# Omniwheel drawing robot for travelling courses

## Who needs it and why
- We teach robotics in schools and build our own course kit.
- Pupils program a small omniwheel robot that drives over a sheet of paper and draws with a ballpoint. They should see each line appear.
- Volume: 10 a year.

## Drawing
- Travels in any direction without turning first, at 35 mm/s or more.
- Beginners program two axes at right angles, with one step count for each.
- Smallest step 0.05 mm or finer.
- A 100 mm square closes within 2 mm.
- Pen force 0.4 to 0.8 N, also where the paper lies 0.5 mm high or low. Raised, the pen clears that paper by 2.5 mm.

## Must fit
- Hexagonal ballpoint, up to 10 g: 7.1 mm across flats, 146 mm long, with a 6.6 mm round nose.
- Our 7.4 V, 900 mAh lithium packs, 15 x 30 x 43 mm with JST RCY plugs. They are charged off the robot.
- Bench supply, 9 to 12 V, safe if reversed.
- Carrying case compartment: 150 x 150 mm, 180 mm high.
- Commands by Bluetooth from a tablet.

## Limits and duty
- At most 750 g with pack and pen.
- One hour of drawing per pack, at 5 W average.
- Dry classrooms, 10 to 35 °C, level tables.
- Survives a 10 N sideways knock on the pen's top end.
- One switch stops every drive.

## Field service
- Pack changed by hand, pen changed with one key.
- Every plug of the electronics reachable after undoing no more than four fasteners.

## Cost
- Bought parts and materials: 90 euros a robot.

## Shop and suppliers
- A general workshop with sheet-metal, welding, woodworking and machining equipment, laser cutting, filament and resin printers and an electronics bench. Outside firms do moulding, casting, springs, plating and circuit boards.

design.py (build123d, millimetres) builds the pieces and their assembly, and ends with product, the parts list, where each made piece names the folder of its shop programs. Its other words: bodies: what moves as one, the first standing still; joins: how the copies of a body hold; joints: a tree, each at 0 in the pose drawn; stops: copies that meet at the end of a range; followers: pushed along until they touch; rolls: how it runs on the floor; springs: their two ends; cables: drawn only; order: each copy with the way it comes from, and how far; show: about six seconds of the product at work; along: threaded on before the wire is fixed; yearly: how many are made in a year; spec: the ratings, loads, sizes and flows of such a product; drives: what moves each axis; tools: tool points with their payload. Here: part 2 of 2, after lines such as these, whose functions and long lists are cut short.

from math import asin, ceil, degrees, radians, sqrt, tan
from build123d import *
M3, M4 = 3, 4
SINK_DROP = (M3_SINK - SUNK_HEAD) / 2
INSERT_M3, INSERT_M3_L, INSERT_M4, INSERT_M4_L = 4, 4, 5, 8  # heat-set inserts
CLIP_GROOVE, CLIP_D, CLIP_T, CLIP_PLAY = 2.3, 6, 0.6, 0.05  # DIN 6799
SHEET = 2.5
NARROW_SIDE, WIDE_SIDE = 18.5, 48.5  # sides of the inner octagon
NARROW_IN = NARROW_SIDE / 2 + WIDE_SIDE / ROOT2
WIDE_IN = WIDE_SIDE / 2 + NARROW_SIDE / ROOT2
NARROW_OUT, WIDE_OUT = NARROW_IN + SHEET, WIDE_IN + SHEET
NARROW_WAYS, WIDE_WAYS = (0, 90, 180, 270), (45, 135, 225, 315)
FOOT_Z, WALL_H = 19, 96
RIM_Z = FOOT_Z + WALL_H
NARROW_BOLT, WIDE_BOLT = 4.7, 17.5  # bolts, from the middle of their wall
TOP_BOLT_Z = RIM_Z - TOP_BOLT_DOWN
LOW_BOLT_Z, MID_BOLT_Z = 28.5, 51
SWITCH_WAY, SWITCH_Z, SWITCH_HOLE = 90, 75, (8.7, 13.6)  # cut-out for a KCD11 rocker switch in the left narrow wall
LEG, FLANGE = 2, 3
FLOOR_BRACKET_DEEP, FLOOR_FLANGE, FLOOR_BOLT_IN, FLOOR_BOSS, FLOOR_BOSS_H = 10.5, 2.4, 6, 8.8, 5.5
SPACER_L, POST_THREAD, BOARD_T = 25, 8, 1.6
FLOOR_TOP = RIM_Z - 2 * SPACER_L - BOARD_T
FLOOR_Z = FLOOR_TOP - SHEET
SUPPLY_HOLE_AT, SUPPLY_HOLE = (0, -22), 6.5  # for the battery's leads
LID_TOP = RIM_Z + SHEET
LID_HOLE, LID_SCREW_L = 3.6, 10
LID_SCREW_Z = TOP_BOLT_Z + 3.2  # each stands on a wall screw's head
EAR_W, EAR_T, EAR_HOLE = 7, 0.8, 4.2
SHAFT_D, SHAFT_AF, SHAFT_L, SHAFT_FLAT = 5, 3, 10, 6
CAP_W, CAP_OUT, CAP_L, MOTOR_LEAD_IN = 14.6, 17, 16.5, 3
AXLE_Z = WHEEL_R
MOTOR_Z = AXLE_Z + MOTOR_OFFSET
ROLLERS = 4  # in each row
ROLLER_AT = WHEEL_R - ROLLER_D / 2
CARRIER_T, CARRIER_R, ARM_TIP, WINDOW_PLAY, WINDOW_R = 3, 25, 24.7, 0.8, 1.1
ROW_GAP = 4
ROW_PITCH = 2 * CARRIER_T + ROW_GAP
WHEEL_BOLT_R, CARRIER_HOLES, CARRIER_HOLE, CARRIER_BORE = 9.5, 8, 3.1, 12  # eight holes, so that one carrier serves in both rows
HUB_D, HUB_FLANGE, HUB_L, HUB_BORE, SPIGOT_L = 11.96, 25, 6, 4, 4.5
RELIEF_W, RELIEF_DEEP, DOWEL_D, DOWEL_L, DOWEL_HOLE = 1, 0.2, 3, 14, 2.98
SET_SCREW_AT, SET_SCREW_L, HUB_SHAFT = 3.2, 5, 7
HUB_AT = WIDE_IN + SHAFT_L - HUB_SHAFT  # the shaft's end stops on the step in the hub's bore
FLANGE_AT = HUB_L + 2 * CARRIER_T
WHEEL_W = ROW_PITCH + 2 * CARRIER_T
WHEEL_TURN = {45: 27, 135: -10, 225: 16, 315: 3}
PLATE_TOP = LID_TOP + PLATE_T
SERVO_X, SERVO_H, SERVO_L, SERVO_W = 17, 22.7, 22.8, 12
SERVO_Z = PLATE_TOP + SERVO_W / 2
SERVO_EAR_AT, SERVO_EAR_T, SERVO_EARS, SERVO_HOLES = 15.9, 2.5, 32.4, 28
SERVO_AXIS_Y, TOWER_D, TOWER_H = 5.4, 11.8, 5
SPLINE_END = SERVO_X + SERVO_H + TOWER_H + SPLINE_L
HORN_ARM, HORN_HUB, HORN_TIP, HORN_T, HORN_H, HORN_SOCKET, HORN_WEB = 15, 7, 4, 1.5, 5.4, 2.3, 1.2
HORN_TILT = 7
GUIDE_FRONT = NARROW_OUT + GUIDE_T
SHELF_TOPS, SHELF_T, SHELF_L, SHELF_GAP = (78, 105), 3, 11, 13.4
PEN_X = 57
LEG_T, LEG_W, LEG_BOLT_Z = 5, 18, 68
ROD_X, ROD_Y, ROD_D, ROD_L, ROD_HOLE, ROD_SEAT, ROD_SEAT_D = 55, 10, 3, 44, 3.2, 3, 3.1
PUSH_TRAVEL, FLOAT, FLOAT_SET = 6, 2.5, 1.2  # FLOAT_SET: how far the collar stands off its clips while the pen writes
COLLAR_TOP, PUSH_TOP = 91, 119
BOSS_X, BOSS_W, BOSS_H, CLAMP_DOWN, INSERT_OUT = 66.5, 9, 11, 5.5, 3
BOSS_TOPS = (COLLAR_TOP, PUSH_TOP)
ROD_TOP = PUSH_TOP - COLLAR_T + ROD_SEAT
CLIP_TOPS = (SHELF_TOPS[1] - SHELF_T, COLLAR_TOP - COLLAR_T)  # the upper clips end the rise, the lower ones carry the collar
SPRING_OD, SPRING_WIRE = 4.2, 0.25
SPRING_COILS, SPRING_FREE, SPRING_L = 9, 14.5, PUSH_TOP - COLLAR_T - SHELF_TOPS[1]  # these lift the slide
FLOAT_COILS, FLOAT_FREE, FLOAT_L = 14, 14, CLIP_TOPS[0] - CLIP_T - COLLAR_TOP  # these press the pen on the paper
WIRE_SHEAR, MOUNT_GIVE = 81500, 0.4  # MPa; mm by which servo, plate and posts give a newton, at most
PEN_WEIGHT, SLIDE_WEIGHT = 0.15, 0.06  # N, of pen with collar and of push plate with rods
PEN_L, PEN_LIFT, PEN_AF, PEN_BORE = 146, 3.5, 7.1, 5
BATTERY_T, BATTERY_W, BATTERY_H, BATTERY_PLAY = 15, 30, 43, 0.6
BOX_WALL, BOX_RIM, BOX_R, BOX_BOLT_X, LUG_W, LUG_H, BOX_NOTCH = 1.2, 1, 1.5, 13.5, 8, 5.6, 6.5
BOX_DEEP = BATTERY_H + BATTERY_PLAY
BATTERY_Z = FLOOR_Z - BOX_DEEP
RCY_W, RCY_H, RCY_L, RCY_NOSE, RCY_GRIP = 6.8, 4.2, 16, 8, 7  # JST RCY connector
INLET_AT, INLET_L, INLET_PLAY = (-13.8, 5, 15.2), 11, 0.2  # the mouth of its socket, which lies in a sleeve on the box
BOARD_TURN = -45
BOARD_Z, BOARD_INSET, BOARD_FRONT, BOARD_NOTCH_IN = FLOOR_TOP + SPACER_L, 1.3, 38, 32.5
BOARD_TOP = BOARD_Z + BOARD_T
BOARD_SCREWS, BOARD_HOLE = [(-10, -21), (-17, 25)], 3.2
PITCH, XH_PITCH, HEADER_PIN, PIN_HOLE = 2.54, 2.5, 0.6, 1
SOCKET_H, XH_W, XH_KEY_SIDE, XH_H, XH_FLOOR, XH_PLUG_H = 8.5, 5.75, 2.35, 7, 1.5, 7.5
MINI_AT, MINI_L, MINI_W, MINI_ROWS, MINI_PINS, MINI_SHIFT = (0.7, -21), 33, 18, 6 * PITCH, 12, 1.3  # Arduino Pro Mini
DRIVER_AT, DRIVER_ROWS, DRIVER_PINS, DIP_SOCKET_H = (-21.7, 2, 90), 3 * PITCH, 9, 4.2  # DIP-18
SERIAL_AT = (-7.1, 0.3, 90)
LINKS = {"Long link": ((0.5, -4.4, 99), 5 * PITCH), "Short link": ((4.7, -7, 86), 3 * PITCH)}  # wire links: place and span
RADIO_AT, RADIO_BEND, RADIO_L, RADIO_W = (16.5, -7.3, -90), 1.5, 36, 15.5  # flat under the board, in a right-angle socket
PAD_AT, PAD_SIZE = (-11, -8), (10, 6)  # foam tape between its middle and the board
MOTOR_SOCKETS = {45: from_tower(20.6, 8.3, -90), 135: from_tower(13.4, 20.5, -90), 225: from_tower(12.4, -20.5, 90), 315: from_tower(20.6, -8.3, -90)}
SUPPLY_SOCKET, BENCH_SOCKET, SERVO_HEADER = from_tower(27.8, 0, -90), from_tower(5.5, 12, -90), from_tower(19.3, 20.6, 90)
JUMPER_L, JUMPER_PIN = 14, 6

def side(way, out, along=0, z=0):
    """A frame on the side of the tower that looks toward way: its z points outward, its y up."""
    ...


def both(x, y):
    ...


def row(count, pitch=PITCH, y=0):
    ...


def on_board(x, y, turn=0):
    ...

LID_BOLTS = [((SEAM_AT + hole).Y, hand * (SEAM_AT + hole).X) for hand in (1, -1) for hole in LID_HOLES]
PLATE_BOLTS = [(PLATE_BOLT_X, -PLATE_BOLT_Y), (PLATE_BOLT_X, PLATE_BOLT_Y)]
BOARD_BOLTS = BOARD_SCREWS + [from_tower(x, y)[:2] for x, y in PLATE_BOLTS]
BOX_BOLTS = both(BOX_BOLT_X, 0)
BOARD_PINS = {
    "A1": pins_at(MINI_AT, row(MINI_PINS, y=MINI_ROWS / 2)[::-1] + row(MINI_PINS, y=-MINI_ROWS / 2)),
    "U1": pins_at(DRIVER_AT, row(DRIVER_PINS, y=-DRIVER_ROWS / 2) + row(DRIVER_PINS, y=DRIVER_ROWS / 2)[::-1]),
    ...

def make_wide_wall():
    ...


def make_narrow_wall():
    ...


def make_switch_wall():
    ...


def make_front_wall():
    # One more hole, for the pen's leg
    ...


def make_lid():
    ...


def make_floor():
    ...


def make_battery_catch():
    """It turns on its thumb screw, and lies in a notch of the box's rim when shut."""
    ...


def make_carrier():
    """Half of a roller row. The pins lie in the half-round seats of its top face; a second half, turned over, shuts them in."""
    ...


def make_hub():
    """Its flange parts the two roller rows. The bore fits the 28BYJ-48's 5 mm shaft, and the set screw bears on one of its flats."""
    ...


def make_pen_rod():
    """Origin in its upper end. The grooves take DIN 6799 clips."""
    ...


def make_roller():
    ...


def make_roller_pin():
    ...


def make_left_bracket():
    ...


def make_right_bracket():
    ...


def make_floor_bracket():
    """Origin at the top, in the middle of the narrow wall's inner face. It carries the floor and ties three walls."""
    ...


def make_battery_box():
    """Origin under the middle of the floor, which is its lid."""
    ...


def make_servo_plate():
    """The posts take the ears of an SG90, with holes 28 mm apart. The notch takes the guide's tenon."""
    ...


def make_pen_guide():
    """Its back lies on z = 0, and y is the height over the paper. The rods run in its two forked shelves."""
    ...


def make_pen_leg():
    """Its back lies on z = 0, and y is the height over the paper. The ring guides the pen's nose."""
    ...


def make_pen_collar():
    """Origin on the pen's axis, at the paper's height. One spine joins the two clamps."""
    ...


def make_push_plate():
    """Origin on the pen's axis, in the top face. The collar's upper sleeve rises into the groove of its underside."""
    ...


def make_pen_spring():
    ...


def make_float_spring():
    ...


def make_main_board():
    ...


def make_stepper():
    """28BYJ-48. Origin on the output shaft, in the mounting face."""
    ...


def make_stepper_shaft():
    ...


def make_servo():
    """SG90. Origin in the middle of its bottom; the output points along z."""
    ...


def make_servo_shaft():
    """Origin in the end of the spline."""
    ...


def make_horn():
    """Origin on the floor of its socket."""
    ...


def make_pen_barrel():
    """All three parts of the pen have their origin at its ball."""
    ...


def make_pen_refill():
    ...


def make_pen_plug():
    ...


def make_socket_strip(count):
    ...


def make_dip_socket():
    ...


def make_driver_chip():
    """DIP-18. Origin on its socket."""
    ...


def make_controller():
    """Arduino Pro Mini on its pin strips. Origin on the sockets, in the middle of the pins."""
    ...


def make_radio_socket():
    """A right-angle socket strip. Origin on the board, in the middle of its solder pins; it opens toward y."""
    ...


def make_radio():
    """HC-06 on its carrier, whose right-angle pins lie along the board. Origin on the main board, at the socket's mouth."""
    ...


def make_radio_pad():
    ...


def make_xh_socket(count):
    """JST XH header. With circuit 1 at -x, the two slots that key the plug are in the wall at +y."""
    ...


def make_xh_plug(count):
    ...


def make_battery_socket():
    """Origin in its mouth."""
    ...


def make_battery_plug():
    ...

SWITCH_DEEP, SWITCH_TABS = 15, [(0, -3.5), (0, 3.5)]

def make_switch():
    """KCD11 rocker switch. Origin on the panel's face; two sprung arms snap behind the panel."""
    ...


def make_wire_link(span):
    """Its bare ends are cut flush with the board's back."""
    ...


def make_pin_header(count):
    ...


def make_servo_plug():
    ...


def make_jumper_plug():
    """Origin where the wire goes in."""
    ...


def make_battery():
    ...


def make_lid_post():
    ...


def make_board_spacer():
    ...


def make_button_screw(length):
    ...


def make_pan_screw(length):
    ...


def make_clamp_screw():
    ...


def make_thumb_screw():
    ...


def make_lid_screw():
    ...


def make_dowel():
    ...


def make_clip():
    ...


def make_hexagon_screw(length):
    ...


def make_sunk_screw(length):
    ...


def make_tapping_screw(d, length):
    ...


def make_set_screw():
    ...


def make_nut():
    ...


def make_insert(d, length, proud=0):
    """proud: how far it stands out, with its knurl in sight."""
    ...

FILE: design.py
# Places

FLIP = Rot(180, 0, 0)
BOARD = Rot(0, 0, BOARD_TURN)
BOARD_FACE = Pos(0, 0, BOARD_TOP) * BOARD
BOARD_BACK = Pos(0, 0, BOARD_Z) * BOARD
HANDS = (-1, 1)
BRACKET = lambda way, hand: Rot(0, 0, way) * Pos(NARROW_IN, hand * NARROW_SIDE / 2, RIM_Z)
# Bolts with their nuts outside: (the wall's way, along it, height)
WALL_BOLTS = [(way, hand * NARROW_BOLT, z) for way in NARROW_WAYS[1:] for z in (TOP_BOLT_Z, LOW_BOLT_Z) for hand in HANDS]
WALL_BOLTS += [(way, hand * WIDE_BOLT, z) for z in (TOP_BOLT_Z, MID_BOLT_Z) for way in WIDE_WAYS for hand in HANDS]
PLAIN_WAYS = [way for way in NARROW_WAYS[1:] if way != SWITCH_WAY]
POCKET = FLIP * Rot(0, 0, 30)
INNER_FACE = lambda way: NARROW_IN if way in NARROW_WAYS else WIDE_IN
MOTOR_BOLTS = [(way, hand * WIDE_BOLT) for way in WIDE_WAYS for hand in HANDS]
# A wheel's frame: origin at the inner end of its hub, y toward the set screw and an inner roller's gap
WHEEL = {way: side(way, HUB_AT, 0, AXLE_Z) * Rot(0, 0, WHEEL_TURN[way] + (45 if WHEEL_TURN[way] < 0 else -45)) for way in WIDE_WAYS}
ROW = lambda way, outer: WHEEL[way] * Pos(0, 0, HUB_L + CARRIER_T + outer * ROW_PITCH) * Rot(0, 0, 0 if outer else 45)
HALVES = [Pos(0, 0, -CARRIER_T), FLIP * Pos(0, 0, -CARRIER_T)]
ROLLER_PLACES = [ROW(way, outer) * Rot(0, 0, k * 360 / ROLLERS) * Pos(ROLLER_AT, 0) * Rot(90, 0, 0) for way in WIDE_WAYS for outer in (0, 1) for k in range(ROLLERS)]
WHEEL_BOLTS = [WHEEL[way] * Rot(0, 0, 45 + 90 * k) * Pos(WHEEL_BOLT_R, 0) for way in WIDE_WAYS for k in range(4)]
HORN = side(0, SPLINE_END, SERVO_AXIS_Y, SERVO_Z) * Rot(0, 0, HORN_TILT)
PEN = Pos(PEN_X, 0, PEN_LIFT)
RODS = [Pos(ROD_X, hand * ROD_Y) for hand in HANDS]
SPRINGS = [rod * Pos(0, 0, SHELF_TOPS[1]) for rod in RODS]
FLOAT_SPRINGS = [rod * Pos(0, 0, COLLAR_TOP) for rod in RODS]
RADIO = BOARD_BACK * on_board(*RADIO_AT) * FLIP
SWITCH = side(SWITCH_WAY, NARROW_OUT, 0, SWITCH_Z)
INLET = Pos(INLET_AT) * side(90, 0)
CATCH = Pos(BOX_BOLT_X, 0, BATTERY_Z - SHEET)
JUMPERS = [Location(Plane(at, z_dir=way)) for at, way in (((-8, 16, RIM_Z - 1.5), (-1, 0.08, 0)), ((-18, -27, RIM_Z - 3), (-0.72, 0.62, -0.3)), ((-2.5, -21.5, RIM_Z - 7), (-0.94, -0.34, 0)))]

if __name__ == "__main__":
    wide_wall, narrow_wall, floor_bracket = make_wide_wall(), make_narrow_wall(), make_floor_bracket()
    left_bracket, right_bracket, rod, spring, float_spring = make_left_bracket(), make_right_bracket(), make_pen_rod(), make_pen_spring(), make_float_spring()
    stepper, stepper_shaft, hub, dowel = make_stepper(), make_stepper_shaft(), make_hub(), make_dowel()
    carrier, roller, roller_pin = make_carrier(), make_roller(), make_roller_pin()
    nut, hexagon, pan, long_pan, lid_screw, clip = make_nut(), make_hexagon_screw(8), make_pan_screw(8), make_pan_screw(10), make_lid_screw(), make_clip()
    short_pan, wheel_screw, guide_screw, leg_screw = make_pan_screw(6), make_button_screw(20), make_sunk_screw(10), make_sunk_screw(12)
    set_screw, clamp_screw, servo_screw = make_set_screw(), make_clamp_screw(), make_tapping_screw(2.2, 9.5)
    insert, collar_insert, board_spacer, lid_post = make_insert(M3, INSERT_M3_L), make_insert(M4, INSERT_M4_L, INSERT_OUT), make_board_spacer(), make_lid_post()
    controller_socket, motor_socket, motor_plug, jumper_plug = make_socket_strip(MINI_PINS), make_xh_socket(5), make_xh_plug(5), make_jumper_plug()
    assembly = Compound(children=[
        Pos(0, 0, FLOOR_Z) * BOARD * make_floor(),  # Floor-1
        *[side(way, WIDE_IN, 0, FOOT_Z) * wide_wall for way in WIDE_WAYS],  # Wide wall
        *[side(way, NARROW_IN, 0, FOOT_Z) * narrow_wall for way in PLAIN_WAYS],  # Narrow wall
        side(SWITCH_WAY, NARROW_IN, 0, FOOT_Z) * make_switch_wall(),  # Switch wall-1
        SWITCH * make_switch(),  # Switch-1
        side(0, NARROW_IN, 0, FOOT_Z) * make_front_wall(),  # Front wall-1
        Pos(0, 0, RIM_Z) * make_lid(),  # Lid-1
        *[BRACKET(way, 1) * left_bracket for way in NARROW_WAYS],  # Left bracket
        *[BRACKET(way, -1) * right_bracket for way in NARROW_WAYS],  # Right bracket
        *[Rot(0, 0, way) * Pos(NARROW_IN, 0, FLOOR_Z) * floor_bracket for way in NARROW_WAYS],  # Floor bracket
        *[Rot(0, 0, way) * Pos(NARROW_IN - FLOOR_BOLT_IN, 0, FLOOR_Z) * insert for way in NARROW_WAYS],  # Floor insert
        *[Rot(0, 0, way) * Pos(NARROW_IN - FLOOR_BOLT_IN, 0, FLOOR_TOP) * pan for way in NARROW_WAYS],  # Floor screw
        *[side(way, INNER_FACE(way) - LEG, along, z) * POCKET * hexagon for way, along, z in WALL_BOLTS],  # Wall screw
        *[side(way, INNER_FACE(way) + SHEET, along, z) * nut for way, along, z in WALL_BOLTS],  # Wall nut
        *[Pos(x, y, LID_SCREW_Z) * FLIP * lid_screw for x, y in LID_BOLTS],  # Lid screw
        *[side(way, WIDE_IN, 0, AXLE_Z) * stepper for way in WIDE_WAYS],  # Stepper
        *[WHEEL[way] * Pos(0, 0, WIDE_IN - HUB_AT) * stepper_shaft for way in WIDE_WAYS],  # Stepper shaft
        *[side(way, WIDE_IN - EAR_T, along, MOTOR_Z) * FLIP * short_pan for way, along in MOTOR_BOLTS],  # Motor screw
        *[side(way, WIDE_OUT, along, MOTOR_Z) * nut for way, along in MOTOR_BOLTS],  # Motor nut
        *[WHEEL[way] * hub for way in WIDE_WAYS],  # Hub
        *[WHEEL[way] * Pos(0, -WHEEL_BOLT_R, FLANGE_AT + (ROW_GAP - DOWEL_L) / 2) * dowel for way in WIDE_WAYS],  # Wheel dowel
        *[WHEEL[way] * side(90, SHAFT_AF / 2 + SET_SCREW_L, 0, SET_SCREW_AT) * set_screw for way in WIDE_WAYS],  # Set screw
        *[ROW(way, outer) * half * carrier for way in WIDE_WAYS for outer in (0, 1) for half in HALVES],  # Carrier
        *[place * roller for place in ROLLER_PLACES],  # Roller
        *[place * roller_pin for place in ROLLER_PLACES],  # Roller pin
        *[place * Pos(0, 0, HUB_L) * FLIP * wheel_screw for place in WHEEL_BOLTS],  # Wheel screw
        *[place * Pos(0, 0, HUB_L + WHEEL_W) * nut for place in WHEEL_BOLTS],  # Wheel nut
        Pos(0, 0, LID_TOP) * make_servo_plate(),  # Servo plate-1
        *[Pos(x, y, BOARD_TOP) * lid_post for x, y in PLATE_BOLTS],  # Lid post
        *[Pos(x, y, PLATE_TOP) * Rot(0, 0, 30) * nut for x, y in PLATE_BOLTS],  # Plate nut
        side(0, SERVO_X, 0, SERVO_Z) * make_servo(),  # Servo-1
        HORN * make_servo_shaft(),  # Servo shaft-1
        HORN * make_horn(),  # Horn-1
        HORN * Pos(0, 0, HORN_WEB) * make_tapping_screw(2, 6),  # Horn screw-1
        *[side(0, SERVO_X + SERVO_EAR_AT + SERVO_EAR_T, hand * SERVO_HOLES / 2, SERVO_Z) * servo_screw for hand in HANDS],  # Servo screw
        side(0, NARROW_OUT) * make_pen_guide(),  # Pen guide-1
        *[side(0, GUIDE_FRONT - SINK_DROP, hand * NARROW_BOLT, TOP_BOLT_Z) * guide_screw for hand in HANDS],  # Guide screw
        *[side(0, NARROW_IN - LEG, hand * NARROW_BOLT, TOP_BOLT_Z) * POCKET * nut for hand in HANDS],  # Guide nut
        side(0, NARROW_OUT) * make_pen_leg(),  # Pen leg-1
        *[side(0, NARROW_OUT + LEG_T - SINK_DROP, along, z) * leg_screw for along, z in (*both(NARROW_BOLT, LOW_BOLT_Z), (0, LEG_BOLT_Z))],  # Leg screw
        *[side(0, NARROW_IN - (0 if along == 0 else LEG), along, z) * POCKET * nut for along, z in (*both(NARROW_BOLT, LOW_BOLT_Z), (0, LEG_BOLT_Z))],  # Leg nut
        Pos(PEN_X, 0, PUSH_TOP) * make_push_plate(),  # Push plate-1
        *[place * Pos(0, 0, ROD_TOP) * rod for place in RODS],  # Pen rod
        *[place * Pos(0, 0, top - CLIP_T) * Rot(0, 0, 180) * clip for top in CLIP_TOPS for place in RODS],  # Rod clip
        Pos(PEN_X, 0) * make_pen_collar(),  # Pen collar-1
        *[side(0, BOSS_X + INSERT_OUT, 0, top - CLAMP_DOWN) * collar_insert for top in BOSS_TOPS],  # Collar insert
        *[side(0, PEN_X + PEN_AF / 2 + 10, 0, top - CLAMP_DOWN) * clamp_screw for top in BOSS_TOPS],  # Clamp screw
        *[place * spring for place in SPRINGS],  # Pen spring
        *[place * float_spring for place in FLOAT_SPRINGS],  # Float spring
        PEN * make_pen_barrel(),  # Pen barrel-1
        PEN * make_pen_refill(),  # Pen refill-1
        PEN * make_pen_plug(),  # Pen plug-1
        *[BOARD * Pos(x, y, FLOOR_TOP) * board_spacer for x, y in BOARD_BOLTS],  # Board spacer
        *[BOARD * Pos(x, y, FLOOR_Z) * FLIP * long_pan for x, y in BOARD_BOLTS],  # Spacer screw
        *[BOARD_FACE * Pos(x, y) * pan for x, y in BOARD_SCREWS],  # Board screw
        BOARD_BACK * make_main_board(),  # Main board-1
        *[BOARD_FACE * on_board(*MINI_AT) * Pos(0, hand * MINI_ROWS / 2) * controller_socket for hand in HANDS],  # Controller socket
        BOARD_FACE * on_board(*MINI_AT) * Pos(0, 0, SOCKET_H) * make_controller(),  # Controller-1
        BOARD_FACE * on_board(*DRIVER_AT) * make_dip_socket(),  # Driver socket-1
        BOARD_FACE * on_board(*DRIVER_AT) * Pos(0, 0, DIP_SOCKET_H) * make_driver_chip(),  # Driver chip-1
        BOARD_FACE * on_board(*SERIAL_AT) * make_socket_strip(4),  # Serial socket-1
        BOARD_FACE * on_board(*LINKS["Long link"][0]) * make_wire_link(LINKS["Long link"][1]),  # Long link-1
        BOARD_FACE * on_board(*LINKS["Short link"][0]) * make_wire_link(LINKS["Short link"][1]),  # Short link-1
        RADIO * make_radio_socket(),  # Radio socket-1
        RADIO * Pos(0, RADIO_BEND + SOCKET_H) * make_radio(),  # Radio-1
        BOARD_BACK * on_board(*PAD_AT) * FLIP * make_radio_pad(),  # Radio pad-1
        *[BOARD_FACE * on_board(*MOTOR_SOCKETS[way]) * motor_socket for way in WIDE_WAYS],  # Motor socket
        *[BOARD_FACE * on_board(*MOTOR_SOCKETS[way]) * Pos(0, 0, XH_FLOOR) * motor_plug for way in WIDE_WAYS],  # Motor plug
        BOARD_FACE * on_board(*SUPPLY_SOCKET) * make_xh_socket(4),  # Supply socket-1
        BOARD_FACE * on_board(*SUPPLY_SOCKET) * Pos(0, 0, XH_FLOOR) * make_xh_plug(4),  # Supply plug-1
        BOARD_FACE * on_board(*SERVO_HEADER) * make_pin_header(3),  # Servo header-1
        BOARD_FACE * on_board(*SERVO_HEADER) * Pos(0, 0, PITCH) * make_servo_plug(),  # Servo plug-1
        BOARD_FACE * on_board(*BENCH_SOCKET) * make_xh_socket(3),  # Bench socket-1
        BOARD_FACE * on_board(*BENCH_SOCKET) * Pos(0, 0, XH_FLOOR) * make_xh_plug(3),  # Bench plug-1
        *[place * jumper_plug for place in JUMPERS],  # Bench pin
        Pos(0, 0, FLOOR_Z) * make_battery_box(),  # Battery box-1
        *[place * insert for place in [Pos(x, y, FLOOR_Z) for x, y in BOX_BOLTS] + [CATCH * Pos(0, 0, SHEET) * FLIP]],  # Box insert
        *[Pos(x, y, FLOOR_TOP) * pan for x, y in BOX_BOLTS],  # Box screw
        Pos(0, 0, BATTERY_Z) * make_battery(),  # Battery-1
        CATCH * make_battery_catch(),  # Battery catch-1
        CATCH * FLIP * make_thumb_screw(),  # Thumb screw-1
        INLET * make_battery_socket(),  # Battery socket-1
        INLET * make_battery_plug(),  # Battery plug-1
    ])

BLACK, TEAL, ORANGE = "#161616 plastic", "#17707c plastic", "#e08a3c plastic"
STEPPER = "28BYJ-48 geared stepper motor 5 V 1 W, 63.68:1"
SERVO = "SG90 micro servo 5 V 0.16 N m"
BALLPOINT = "ballpoint pen, hexagonal barrel"


def made(folder, material, finish, **more):
    return {"folder": folder, "material": material, "finish": finish, **more}


def bought(name, material, finish, grams, **more):
    return {"bought": name, "material": material, "finish": finish, "grams": grams, **more}


def plated(standard):
    return {"bought": standard, "finish": "zinc steel"}


def thread(d, pitch, start, end, male=False):
    return {"male": male, "d": d, "pitch": pitch, "from": start, "to": end}


PIECES = {
    "Floor": made("floor", "acrylic", BLACK),
    "Wide wall": made("wide_wall", "acrylic", BLACK),
    "Narrow wall": made("narrow_wall", "acrylic", BLACK),
    "Front wall": made("front_wall", "acrylic", BLACK),
    "Switch wall": made("switch_wall", "acrylic", BLACK),
    "Lid": made("lid", "acrylic", BLACK),
    "Battery catch": made("battery_catch", "acrylic", BLACK),
    "Carrier": made("carrier", "ABS", BLACK),
    "Roller": made("roller", "acetal (POM)", "#ece8de plastic"),
    "Roller pin": made("roller_pin", "stainless steel 304", "stainless steel 304"),
    "Left bracket": made("left_bracket", "PLA", TEAL),
    "Right bracket": made("right_bracket", "PLA", ORANGE),
    "Floor bracket": made("floor_bracket", "PLA", TEAL),
    "Hub": made("hub", "aluminium 6061-T6", "aluminium", threads=[thread(M3, 0.5, [0, HUB_D / 2, SET_SCREW_AT], [0, SHAFT_D / 2, SET_SCREW_AT])]),
    "Battery box": made("battery_box", "PETG", BLACK),
    "Servo plate": made("servo_plate", "PLA", TEAL),
    "Pen guide": made("pen_guide", "PLA", ORANGE),
    "Pen leg": made("pen_leg", "PLA", TEAL),
    "Pen collar": made("pen_collar", "PLA", TEAL),
    "Push plate": made("push_plate", "PLA", TEAL),
    "Pen rod": made("pen_rod", "free-cutting steel 11SMnPb30", "blackened steel"),
    "Pen spring": made("pen_spring", "spring steel", "steel"),
    "Float spring": made("float_spring", "spring steel", "steel"),
    "Main board": made("main_board", "FR4", "#8a5636 plastic"),
    "Stepper": bought(STEPPER, "steel DC01", "zinc steel", 35),
    "Stepper shaft": bought(STEPPER, "brass C360", "brass", 2),
    "Servo": bought(SERVO, "PC", "#2446b4 plastic", 8.7),
    "Servo shaft": bought(SERVO, "acetal (POM)", "white plastic", 0.3),
    "Horn": bought("double-arm horn for SG90", "PA6", "white plastic", 0.4),
    "Pen barrel": bought(BALLPOINT, "PS", "clear", 3.6),
    "Pen refill": bought(BALLPOINT, "PP", "#c8ccd4 plastic", 1),
    "Pen plug": bought(BALLPOINT, "PP", "#2a6fd0 plastic", 0.2),
    "Controller": bought("Arduino Pro Mini 5 V 16 MHz", "FR4", "#24507e plastic", 3.5),
    "Controller socket": bought("socket strip 1 x 12, 2.54 mm", "PBT-GF30", BLACK, 1),
    "Driver chip": bought("ULN2803APG transistor array, DIP-18", "bakelite", "#262626 plastic", 1.3),
    "Driver socket": bought("IC socket DIP-18", "PBT-GF30", BLACK, 1),
    "Serial socket": bought("socket strip 1 x 4, 2.54 mm", "PBT-GF30", BLACK, 0.3),
    **{name: bought(f"insulated jumper wire, {span:g} mm span", "PVC", BLACK, 0.1) for name, (_, span) in LINKS.items()},
    "Radio socket": bought("right-angle socket strip 1 x 4, 2.54 mm", "PBT-GF30", BLACK, 0.4),
    "Radio": bought("HC-06 Bluetooth serial module 5 V 0.2 W", "FR4", "#24507e plastic", 3.5),
    "Radio pad": bought("double-sided foam tape 10 x 6", "foam", "white plastic", 0.1),
    "Motor socket": bought("JST B5B-XH-A header", "PA6", "white plastic", 0.5),
    "Motor plug": bought("JST XHP-5 plug", "PA6", "white plastic", 0.4),
    "Supply socket": bought("JST B4B-XH-A header", "PA6", "white plastic", 0.4),
    "Supply plug": bought("JST XHP-4 plug", "PA6", "white plastic", 0.3),
    "Battery socket": bought("JST RCY receptacle, 2 poles, 3 A", "PA6", "#b02a20 plastic", 0.5),
    "Battery plug": bought("JST RCY plug, 2 poles, 3 A", "PA6", "#b02a20 plastic", 0.4),
    "Switch": bought("KCD11 rocker switch, on-off, 3 A", "PA6", BLACK, 2),
    "Servo header": bought("pin header 1 x 3, 2.54 mm", "PBT-GF30", BLACK, 0.2),
    "Servo plug": bought("JR servo plug, 3 poles", "PA6", BLACK, 0.4),
    "Bench socket": bought("JST B3B-XH-A header", "PA6", "white plastic", 0.3),
    "Bench plug": bought("JST XHP-3 plug", "PA6", "white plastic", 0.2),
    "Bench pin": bought("jumper wire plug, 1 pin", "PA6", BLACK, 0.2),
    "Battery": bought("lithium polymer pack 7.4 V 900 mAh, with a protection board that balances the cells and reads its own thermistor", "PVC", "#2a5aa8 plastic", 43),
    "Board spacer": bought(f"nylon hexagon spacer M3x{SPACER_L}", "PA6", "white plastic", 0.6, threads=[thread(M3, 0.5, [0, 0, 0], [0, 0, SPACER_L])]),
    "Lid post": bought(f"hexagon spacer M3x{SPACER_L} with two male ends", "aluminium 6061-T6", "aluminium", 2, threads=[thread(M3, 0.5, [0, 0, z], [0, 0, z + way * POST_THREAD], True) for z, way in ((0, -1), (SPACER_L, 1))]),
    "Thumb screw": bought("DIN 653 knurled thumb screw M3x8", "mild steel S235", "zinc steel", 2.6, threads=[thread(M3, 0.5, [0, 0, 0], [0, 0, -8], True)]),
    "Wheel dowel": {"bought": f"ISO2338 {DOWEL_D}x{DOWEL_L}"},
    "Rod clip": {"bought": f"DIN6799 {CLIP_GROOVE}"},
    "Floor insert": {"bought": "INSERT M3x4"},
    "Box insert": {"bought": "INSERT M3x4"},
    "Collar insert": {"bought": "INSERT M4x8"},
    "Clamp screw": plated("ISO4762 M4x10"),
    # The screws that turn with the wheels are bought with a nylon locking patch
    "Set screw": plated(f"ISO4026 M3x{SET_SCREW_L}"),
    "Wheel screw": plated("ISO7380 M3x20"),
    "Motor screw": plated("ISO7045 M3x6"),
    "Wall screw": plated("ISO4017 M3x8"),
    "Lid screw": plated(f"ROD M3x{LID_SCREW_L}"),
    "Spacer screw": plated("ISO7045 M3x10"),
    "Guide screw": plated("ISO10642 M3x10"),
    "Leg screw": plated("ISO10642 M3x12"),
    "Servo screw": plated("TAPPING 2.2x9.5"),
    "Horn screw": plated("TAPPING 2x6"),
    **{f"{name} screw": plated("ISO7045 M3x8") for name in ("Floor", "Box", "Board")},
    **{f"{name} nut": plated("ISO4032 M3") for name in ("Wall", "Motor", "Wheel", "Plate", "Guide", "Leg")},
}


def copies(name, count, group=0):
    """The names of count copies; group counts such sets from 0."""
    return [f"{name}-{group * count + k + 1}" for k in range(count)]


def origin(place):
    return list(place.position)


def axis(place):
    return list(place.z_axis.direction)


def outward(way):
    return axis(side(way, 0))


def inward(way):
    return outward(way + 180)


ABOVE, BELOW, AHEAD, BEHIND = [0, 0, 1], [0, 0, -1], [1, 0, 0], [-1, 0, 0]
WHEELS = dict(zip(WIDE_WAYS, ("front left wheel", "rear left wheel", "rear right wheel", "front right wheel")))
PEN_PARTS = ["Pen barrel-1", "Pen refill-1", "Pen plug-1"]
PER_WHEEL = {"Stepper shaft": 1, "Hub": 1, "Wheel dowel": 1, "Set screw": 1, "Carrier": 4, "Roller pin": 2 * ROLLERS, "Wheel screw": 4, "Wheel nut": 4}

BODIES = {
    "frame": ["Floor-1"],
    **{wheel: [copy for name, count in PER_WHEEL.items() for copy in copies(name, count, k)] for k, wheel in enumerate(WHEELS.values())},
    **{f"roller {k + 1}": [f"Roller-{k + 1}"] for k in range(len(ROLLER_PLACES))},
    "horn": ["Servo shaft-1", "Horn-1", "Horn screw-1"],
    "slide": ["Push plate-1"] + copies("Pen rod", 2) + copies("Rod clip", 4),
    "pen": PEN_PARTS + ["Pen collar-1"] + copies("Collar insert", 2) + copies("Clamp screw", 2),
}


def horn_angle(stroke):
    """How far the horn turns for a stroke of its tip."""
    return degrees(asin((SERVO_Z - HORN_TIP / 2 - PUSH_TOP + stroke) / HORN_ARM)) - HORN_TILT


def pair_force(coils, free, length):
    """Of two springs side by side, in N."""
    return 2 * WIRE_SHEAR * SPRING_WIRE**4 / (8 * (SPRING_OD - SPRING_WIRE) ** 3 * coils) * (free - length)


# The ball presses with 0.6 N. That changes by 0.09 N for each mm of the table, or by 0.02 N for each degree of the servo.
# The horn bears 1.7 N, lift springs included, and so needs a stroke of 5.4 of the 6 that its range gives.
PEN_STROKE = PEN_LIFT + FLOAT_SET
PEN_FORCE = pair_force(FLOAT_COILS, FLOAT_FREE, FLOAT_L - FLOAT_SET) + PEN_WEIGHT
HORN_FORCE = pair_force(SPRING_COILS, SPRING_FREE, SPRING_L - PEN_STROKE) + PEN_FORCE - PEN_WEIGHT - SLIDE_WEIGHT
HORN_STROKE = PEN_STROKE + MOUNT_GIVE * HORN_FORCE
# Of the servo's 180 degrees the push plate leaves these: from just before the horn's idle arm meets it, to the slide's lower stop.
HORN_BACK, HORN_DOWN, HORN_END = -35, horn_angle(HORN_STROKE), horn_angle(PUSH_TRAVEL)

JOINTS = [
    *[{"name": wheel, "type": "hinge", "on": "frame", "moves": wheel, "at": origin(WHEEL[way]), "axis": outward(way)} for way, wheel in WHEELS.items()],
    *[{"name": f"roller {k + 1}", "type": "hinge", "on": WHEELS[WIDE_WAYS[k // (2 * ROLLERS)]], "moves": f"roller {k + 1}", "at": origin(place), "axis": axis(place)} for k, place in enumerate(ROLLER_PLACES)],
    {"name": "servo", "type": "hinge", "on": "frame", "moves": "horn", "at": origin(HORN), "axis": AHEAD, "range": [HORN_BACK, HORN_END]},
    {"name": "pen", "type": "slide", "on": "frame", "moves": "slide", "at": [ROD_X, 0, SHELF_TOPS[1]], "axis": ABOVE, "range": [-PUSH_TRAVEL, 0]},
    {"name": "float", "type": "slide", "on": "slide", "moves": "pen", "at": [ROD_X, 0, COLLAR_TOP], "axis": ABOVE, "range": [0, FLOAT]},
]


def corner_name(way, hand):
    return f"{'Left' if hand > 0 else 'Right'} bracket-{NARROW_WAYS.index(way) + 1}"


def wall_bolts(kind, way, z=None, hand=None):
    return [f"Wall {kind}-{k + 1}" for k, bolt in enumerate(WALL_BOLTS) if bolt[0] == way % 360 and z in (None, bolt[2]) and (hand is None or hand * bolt[1] > 0)]


# What is glued into a bracket's pockets before the tower is built: (copies, the way of their wall). The front wall has its nuts there.
def corner_studs(way, hand):
    narrow = wall_bolts("screw", way, TOP_BOLT_Z, hand) if way else [f"Guide nut-{HANDS.index(hand) + 1}"]
    return [(narrow, way), (wall_bolts("screw", way + 45 * hand, TOP_BOLT_Z, -hand), way + 45 * hand)]


def floor_studs(way):
    narrow = wall_bolts("screw", way, LOW_BOLT_Z) if way else copies("Leg nut", 2)
    return [(narrow, way), *[(wall_bolts("screw", way + 45 * hand, MID_BOLT_Z, -hand), way + 45 * hand) for hand in HANDS]]


LID_SCREWS = {(90, -1): copies("Lid screw", 2), (270, 1): copies("Lid screw", 2, 1)}
SOLDERED = copies("Controller socket", 2) + copies("Motor socket", 4) + ["Driver socket-1", "Serial socket-1", "Supply socket-1", "Bench socket-1", "Servo header-1", "Long link-1", "Short link-1"]
PLUGGED = [("Driver chip-1", "Driver socket-1"), ("Radio-1", "Radio socket-1"), ("Servo plug-1", "Servo header-1")]
PLUGGED += [(f"{name} plug-1", f"{name} socket-1") for name in ("Battery", "Supply", "Bench")]
PLUGGED += list(zip(copies("Motor plug", 4), copies("Motor socket", 4))) + [("Controller-1", socket) for socket in copies("Controller socket", 2)]
INSERTED = list(zip(copies("Floor insert", 4) + copies("Box insert", 3) + copies("Collar insert", 2), copies("Floor bracket", 4) + 3 * ["Battery box-1"] + 2 * ["Pen collar-1"]))
GLUED = [(stud, corner_name(way, hand)) for way in NARROW_WAYS for hand in HANDS for studs, _ in corner_studs(way, hand) for stud in studs]
GLUED += [(stud, f"Floor bracket-{k + 1}") for k, way in enumerate(NARROW_WAYS) for studs, _ in floor_studs(way) for stud in studs]
GLUED += [(stud, corner_name(*corner)) for corner, studs in LID_SCREWS.items() for stud in studs]
GLUED += [(rod, "Push plate-1") for rod in copies("Pen rod", 2)] + [("Battery socket-1", "Battery box-1"), ("Radio pad-1", "Main board-1"), ("Radio pad-1", "Radio-1")]
JOINS = [
    *[[part, "Main board-1", "solder"] for part in SOLDERED + ["Radio socket-1"]],
    *[[a, b, "press"] for a, b in PLUGGED + INSERTED + [("Horn-1", "Servo shaft-1")]],
    *[[a, b, "press"] for a, b in zip(copies("Wheel dowel", 4), copies("Hub", 4))],
    *[[a, b, "glue"] for a, b in GLUED],
    ["Switch-1", "Switch wall-1", "snap"],
]


# Order of assembly. The wall screws stand fast in the brackets; the walls are pushed over them, and all nuts are tightened from outside.
# The wide walls' nuts are tightened last, with the robot on a flat table: the play in their holes lets all four wheels bear.
# Collar and slide stay at their upper stop without a pen. The pen is clamped there, with its ball on a shim of PEN_LIFT.
# The two nuts on the servo plate free plate and lid, which lift off and leave every plug of the board open.
# The battery drops out once its plug is pulled and the catch, loosened by hand, is swung aside.


def put(names, way=None, travel=20):
    names = [names] if isinstance(names, str) else names
    return {"put": names, "from": way, "travel": travel} if way else {"put": names}


def group(name, *steps):
    return {"group": name, "steps": list(steps)}


def floor_bracket_group(k, way):
    return group(f"floor bracket {k + 1}", put(f"Floor bracket-{k + 1}"), put(f"Floor insert-{k + 1}", ABOVE), *[put(studs, inward(to), 12) for studs, to in floor_studs(way)])


def corner_group(way, hand):
    upright = [put(LID_SCREWS[way, hand], ABOVE)] if (way, hand) in LID_SCREWS else []
    return group(f"corner {way} {hand}", put(corner_name(way, hand)), *[put(studs, inward(to), 12) for studs, to in corner_studs(way, hand)], *upright)


def narrow_wall_steps(way):
    wall = [put("Switch wall-1"), put("Switch-1", outward(way))] if way == SWITCH_WAY else [put(f"Narrow wall-{PLAIN_WAYS.index(way) + 1}")]
    return [
        *[corner_group(way, hand) for hand in HANDS],
        group(f"narrow wall {way}", *wall, *[put(f"@corner {way} {hand}", inward(way)) for hand in HANDS], put(wall_bolts("nut", way, TOP_BOLT_Z), outward(way))),
        put(f"@narrow wall {way}", outward(way), 40),
        put(wall_bolts("nut", way, LOW_BOLT_Z), outward(way)),
    ]


def wide_wall_steps(k, way):
    """The two walls beside the front one bring its corner brackets with them."""
    hand = {45: 1, 315: -1}.get(way)
    early = wall_bolts("nut", way, TOP_BOLT_Z, -hand) if hand else []
    corner = [put(f"@corner 0 {hand}", inward(way)), put(early, outward(way))] if hand else []
    return [
        group(
            f"wide wall {k + 1}",
            put(f"Wide wall-{k + 1}"),
            put([f"Stepper-{k + 1}", f"Stepper shaft-{k + 1}"], inward(way), 30),
            put(copies("Motor screw", 2, k), inward(way), 30),
            put(copies("Motor nut", 2, k), outward(way)),
            *corner,
        ),
        put(f"@wide wall {k + 1}", outward(way), 40),
        put([nut for nut in wall_bolts("nut", way) if nut not in early], outward(way)),
    ]


def wheel_steps(k, way):
    """Each row is stacked on its side of the hub's flange, over the dowel."""
    rollers, halves = range(2 * ROLLERS * k, 2 * ROLLERS * (k + 1)), copies("Carrier", 4, k)
    rows = [
        step
        for first, last, numbers, toward in ((halves[1], halves[0], rollers[:ROLLERS], inward(way)), (halves[2], halves[3], rollers[ROLLERS:], outward(way)))
        for step in (put(first, toward, 30), *[put(f"@roller {n + 1}", toward, 30) for n in numbers], put(last, toward, 30))
    ]
    return [
        *[group(f"roller {n + 1}", put(f"Roller-{n + 1}"), put(f"Roller pin-{n + 1}", axis(ROLLER_PLACES[n]), 30)) for n in rollers],
        group(f"wheel {k + 1}", put(f"Hub-{k + 1}"), put(f"Wheel dowel-{k + 1}", outward(way)), *rows, put(copies("Wheel screw", 4, k), inward(way), 30), put(copies("Wheel nut", 4, k), outward(way))),
        put(f"@wheel {k + 1}", outward(way), 30),
        put(f"Set screw-{k + 1}", axis(WHEEL[way] * side(90, 0)), 10),
    ]

ORDER = [
    put("Floor-1"),
    put(copies("Board spacer", 4), ABOVE),
    put(copies("Spacer screw", 4), BELOW),
    group("battery box", put("Battery box-1"), put(copies("Box insert", 2), ABOVE), put("Box insert-3", BELOW), put("Battery socket-1", axis(INLET))),
    put("@battery box", BELOW),
    put(copies("Box screw", 2), ABOVE, 30),
    *[step for k, way in enumerate(NARROW_WAYS) for step in (floor_bracket_group(k, way), put(f"@floor bracket {k + 1}", BELOW))],
    put(copies("Floor screw", 4), ABOVE),
    group("board", put("Main board-1"), put(SOLDERED, ABOVE), put("Radio socket-1", BELOW), put("Radio-1", list(RADIO.y_axis.direction), 7), put("Radio pad-1", outward(225), 30), put("Driver chip-1", ABOVE)),
    put("@board", ABOVE, 30),
    put(copies("Board screw", 2) + copies("Lid post", 2), ABOVE),
    put("Controller-1", ABOVE),
    *[step for way in NARROW_WAYS[1:] for step in narrow_wall_steps(way)],
    *[corner_group(0, hand) for hand in HANDS],
    *[step for k, way in enumerate(WIDE_WAYS) for step in wide_wall_steps(k, way)],
    group("front wall", put("Front wall-1"), put("Pen leg-1", AHEAD), put("Leg screw-3", AHEAD), put("Leg nut-3", BEHIND)),
    put("@front wall", AHEAD, 40),
    put(copies("Leg screw", 2), AHEAD),
    put("Pen guide-1", AHEAD),
    put(copies("Guide screw", 2), AHEAD),
    put(copies("Motor plug", 4) + ["Supply plug-1", "Bench plug-1", "Servo plug-1"], ABOVE, 30),
    put(copies("Bench pin", 3), ABOVE),
    group("collar", put("Pen collar-1"), put(copies("Collar insert", 2), AHEAD)),
    put("@collar", AHEAD, 30),
    put(copies("Pen spring", 2) + copies("Float spring", 2), AHEAD),
    group("slide", put("Push plate-1"), put(copies("Pen rod", 2), BELOW)),
    put("@slide", ABOVE, ROD_L + 5),
    put(copies("Rod clip", 4), AHEAD),
    put("Lid-1", ABOVE),
    group("servo", put("Servo plate-1"), put(["Servo-1", "Servo shaft-1"], AHEAD, 40), put(copies("Servo screw", 2), AHEAD), put("Horn-1", AHEAD), put("Horn screw-1", AHEAD)),
    put("@servo", ABOVE),
    put(copies("Plate nut", 2), ABOVE),
    *[step for k, way in enumerate(WIDE_WAYS) for step in wheel_steps(k, way)],
    put("Battery-1", BELOW, BOX_DEEP + 10),
    put("Battery catch-1", BELOW),
    put("Thumb screw-1", BELOW),
    put("Battery plug-1", axis(INLET), RCY_NOSE + 2),
    put(PEN_PARTS, ABOVE, PEN_L),
    put(copies("Clamp screw", 2), AHEAD),
]


def cable(d, finish, bend, *corners):
    """A cable on the frame through corners. bend: the radius at all of them, or a list with one for each."""
    corners = [Vector(corner) for corner in corners]
    through = [(corners[0], (corners[1] - corners[0]).normalized())]
    for before, corner, after, radius in zip(corners, corners[1:], corners[2:], bend if isinstance(bend, list) else [bend] * len(corners)):
        way_in, way_out = (corner - before).normalized(), (after - corner).normalized()
        angle, normal = way_in.get_angle(way_out), way_in.cross(way_out).normalized()
        start, to_centre = corner - way_in * radius * tan(radians(angle / 2)), normal.cross(way_in) * radius
        steps = ceil(angle / 30)
        for k in range(steps + 1):
            turn = Axis((0, 0, 0), normal), angle * k / steps
            through.append((start + to_centre - to_centre.rotate(*turn), way_in.rotate(*turn)))
    through.append((corners[-1], (corners[-1] - corners[-2]).normalized()))
    return {"d": d, "finish": finish, "through": [["frame", list(point), list(way)] for point, way in through]}


def board_point(x, y, z):
    return (BOARD * Pos(x, y, z)).position


PLUG_TOP = BOARD_TOP + XH_FLOOR + XH_PLUG_H
LEAD_TOP = PLUG_TOP + 8.5
# The rear motors' leads run along the walls to the sockets under the lid
DETOURS = {135: [(-27, 15)], 225: [(17.5, -30.5)]}


def motor_lead(way):
    foot = side(way, WIDE_IN - MOTOR_LEAD_IN, 0, MOTOR_Z + CAP_OUT).position
    over = [board_point(x, y, LEAD_TOP) for x, y in DETOURS.get(way, []) + [MOTOR_SOCKETS[way][:2]]]
    return cable(2.6, "black PVC", 8, foot, (foot.X, foot.Y, PLUG_TOP if way in DETOURS else LEAD_TOP), *over, board_point(*MOTOR_SOCKETS[way][:2], PLUG_TOP))


def plug_exit(socket, k, rise):
    """Where the wire of circuit k + 1 leaves an XH plug, and a point so much above it."""
    return [board_point(*BOARD_PINS[socket][k], PLUG_TOP + up) for up in (0, rise)]


def supply_lead(k, finish, *way):
    """From J1 down through the gap at the board's front edge."""
    foot, top = plug_exit("J1", k, 4.5)
    gap = BOARD_FRONT + 1.8
    return cable(1.4, finish, 4.3, foot, top, (gap, top.Y, top.Z), (gap, top.Y, SWITCH_Z + 3), *way)


def switch_lead(k):
    tab, bend = ((SWITCH * Pos(*SWITCH_TABS[k], -deep)).position for deep in (SWITCH_DEEP, SWITCH_DEEP + 14 - 2 * k))
    return supply_lead(1 - k, "red PVC", (24, bend.Y, tab.Z), bend, tab)


def inlet_lead(k, finish):
    (x, y), (aside, _) = SUPPLY_HOLE_AT, row(2, XH_PITCH)[k]
    end = (INLET * Pos(aside, 0, -RCY_L)).position
    x, y, level = x - aside / 2, y + aside, FLOOR_TOP + 7
    return supply_lead(3 - k, finish, (22, y + 4, level), (x, y, level), (x, y, end.Z), (end.X, y, end.Z), end)


def battery_lead(k, finish):
    aside, _ = row(2, XH_PITCH)[k]
    start, end = Vector(aside, BATTERY_W / 2, BATTERY_Z + 2.5), (INLET * Pos(aside, 0, RCY_GRIP)).position
    return cable(1.4, finish, 4.3, start, (start.X, 24 + aside, start.Z), (end.X, 24 + aside, end.Z), end)


SERVO_LOOP = [(21.5, 27, 133), (17, 43, 143), (-1, 51, 152), (-27, 51, 158), (-43, 38, 151), (-41.5, 32, 132), (-32, 30.3, 120.5), (-14, 30.5, 116.8), (0, 28, 112.5)]


def servo_lead(k, finish):
    """One of the three cores of the flat lead, which loops high over the rim."""
    aside, (x, y), top = Vector(0.55, -0.6, 0.75) * (k - 1), BOARD_PINS["J6"][k], BOARD_TOP + PITCH + JUMPER_L
    start = Vector(SERVO_X + 3.7, SERVO_L / 2, SERVO_Z) + Vector(aside.X, 0, aside.Z)
    return cable(1.1, finish, [12] * len(SERVO_LOOP) + [4], start, *[Vector(point) + aside for point in SERVO_LOOP], board_point(x, y, top + 4.5), board_point(x, y, top))


def bench_lead(k, finish, level, *way):
    pin = JUMPERS[k]
    return cable(1.3, finish, 4.2, *plug_exit("J9", k, level - PLUG_TOP), *way, (pin * Pos(0, 0, -3)).position, pin.position)


# Supply and wiring
#   7.4 V, 1.2 A: the battery, by its keyed plug under the robot and two leads to J1, through a diode that lets no current back into it.
#       Nothing on the robot charges it: it is taken out, and charged on its own 8.4 V charger.
#   9 to 12 V, 1 A: or a bench supply, by the red and grey jumper leads to J9. A diode bridge takes either polarity and keeps both bare pins dead.
#       The third jumper lead is a spare input, on A0 behind 10 kilohms.
#   Stop: both sources go through a 2 A resettable fuse and, by two red leads from J1, the rocker switch in the left wall. Off, it cuts every drive.
#   5 V, 1.5 A: the 2 A converter on the main board. It feeds the steppers (0.7 A), the servo (0.65 A at stall), the controller and the radio.
#   Steppers: each has four outputs of its own and a five-core lead. The socketed transistor array, on D2 to D9, drives the left wheels at J2 and J3;
#       a second one under the controller, fed by a shift register on D11 to D13, the right ones at J4 and J5. So the robot travels any way, and turns.
#       They run open loop, without brakes or encoders.
#   Servo: 5 V and the pulse from pin D10, by the brown, red and orange lead to J6. Its own potentiometer is its encoder.
#   Radio: plugged into J8 under the board, on the controller's serial port. J7, in the open half, takes the four wires of a programming adapter.
CABLES = [
    *[motor_lead(way) for way in WIDE_WAYS],
    *[lead(k, finish) for lead in (battery_lead, inlet_lead) for k, finish in enumerate(("red PVC", "black PVC"))],
    *[switch_lead(k) for k in range(2)],
    *[servo_lead(k, f"{colour} plastic") for k, colour in enumerate(("#6a3420", "#c03a28", "#e8923c"))],
    bench_lead(0, "#a84860 plastic", RIM_Z - 2),
    bench_lead(1, "grey PVC", RIM_Z - 2, (4, -27, RIM_Z - 2)),
    bench_lead(2, "#b8506c plastic", RIM_Z - 5, (5.5, -16, RIM_Z - 5.5)),
]

# The ball lands, and the paper holds the collar back while the horn goes on
TOUCH = {"servo": horn_angle(PEN_LIFT), "float": 0}
PEN_DOWN = [{"move": TOUCH, "seconds": 0.35}, {"move": {"servo": HORN_DOWN, "float": HORN_STROKE - PEN_LIFT}, "seconds": 0.15}]
PEN_UP = [{"move": TOUCH, "seconds": 0.15}, {"move": {"servo": -5}, "seconds": 0.35}]

product = {
    "name": "Omniwheel drawing plotter robot",
    "yearly": 10,
    "pieces": PIECES,
    "bodies": BODIES,
    "joins": JOINS,
    "joints": JOINTS,
    "stops": [
        {"joint": "pen", "at": 0, "between": ["Rod clip-1", "Pen guide-1"]},
        {"joint": "pen", "at": -PUSH_TRAVEL, "between": ["Push plate-1", "Pen guide-1"]},
        {"joint": "float", "at": 0, "between": ["Pen collar-1", "Rod clip-3"]},
        {"joint": "float", "at": FLOAT, "between": ["Pen collar-1", "Push plate-1"]},
    ],
    "followers": [{"joint": "pen", "between": ["Push plate-1", "Horn-1"], "toward": 1}],
    "springs": [
        {"copy": f"{name}-{k + 1}", "from": [below, origin(place)], "to": ["slide", origin(place * Pos(0, 0, length))]}
        for name, below, places, length in (("Pen spring", "frame", SPRINGS, SPRING_L), ("Float spring", "pen", FLOAT_SPRINGS, FLOAT_L))
        for k, place in enumerate(places)
    ],
    "rolls": {"along": AHEAD, "wheels": [[wheel, *copies("Roller", 2 * ROLLERS, k)] for k, wheel in enumerate(WHEELS.values())]},
    "drives": [
        *[{"joint": wheel, "by": [f"Stepper-{k + 1}", f"Stepper shaft-{k + 1}"], "rated": 0.025, "peak": 0.034, "speed": 90} for k, wheel in enumerate(WHEELS.values())],
        {"joint": "servo", "by": ["Servo-1", "Servo shaft-1"], "rated": 0.06, "peak": 0.16, "speed": 600},
    ],
    "tools": [{"on": "Pen collar-1", "at": [PEN_X, 0, PEN_LIFT], "payload_kg": 0.01}],
    "cables": CABLES,
    "order": ORDER,
    "show": [
        *PEN_DOWN,
        {"move": {"roll": 70}, "seconds": 1.5, "steady": True},
        *PEN_UP,
        {"move": {"roll": 120}, "seconds": 1.1, "steady": True},
        *PEN_DOWN,
        {"move": {"roll": 200}, "seconds": 1.7, "steady": True},
        *PEN_UP,
    ],
    "spec": {
        "grams": 600,
        "volts": 7.4,
        "watts": 5,
        "run_hours": 1,
        "work": [{"drive": "servo", "by": "motor", "out": "pen", "travel": PEN_STROKE, "newtons": HORN_FORCE, "rated": 60}],
        "loads": [{"on": "Pen barrel-1", "newtons": 10, "way": [0, 1, 0], "at": [PEN_X, 0, PEN_L]}],  # a knock on the pen's end
    },
}
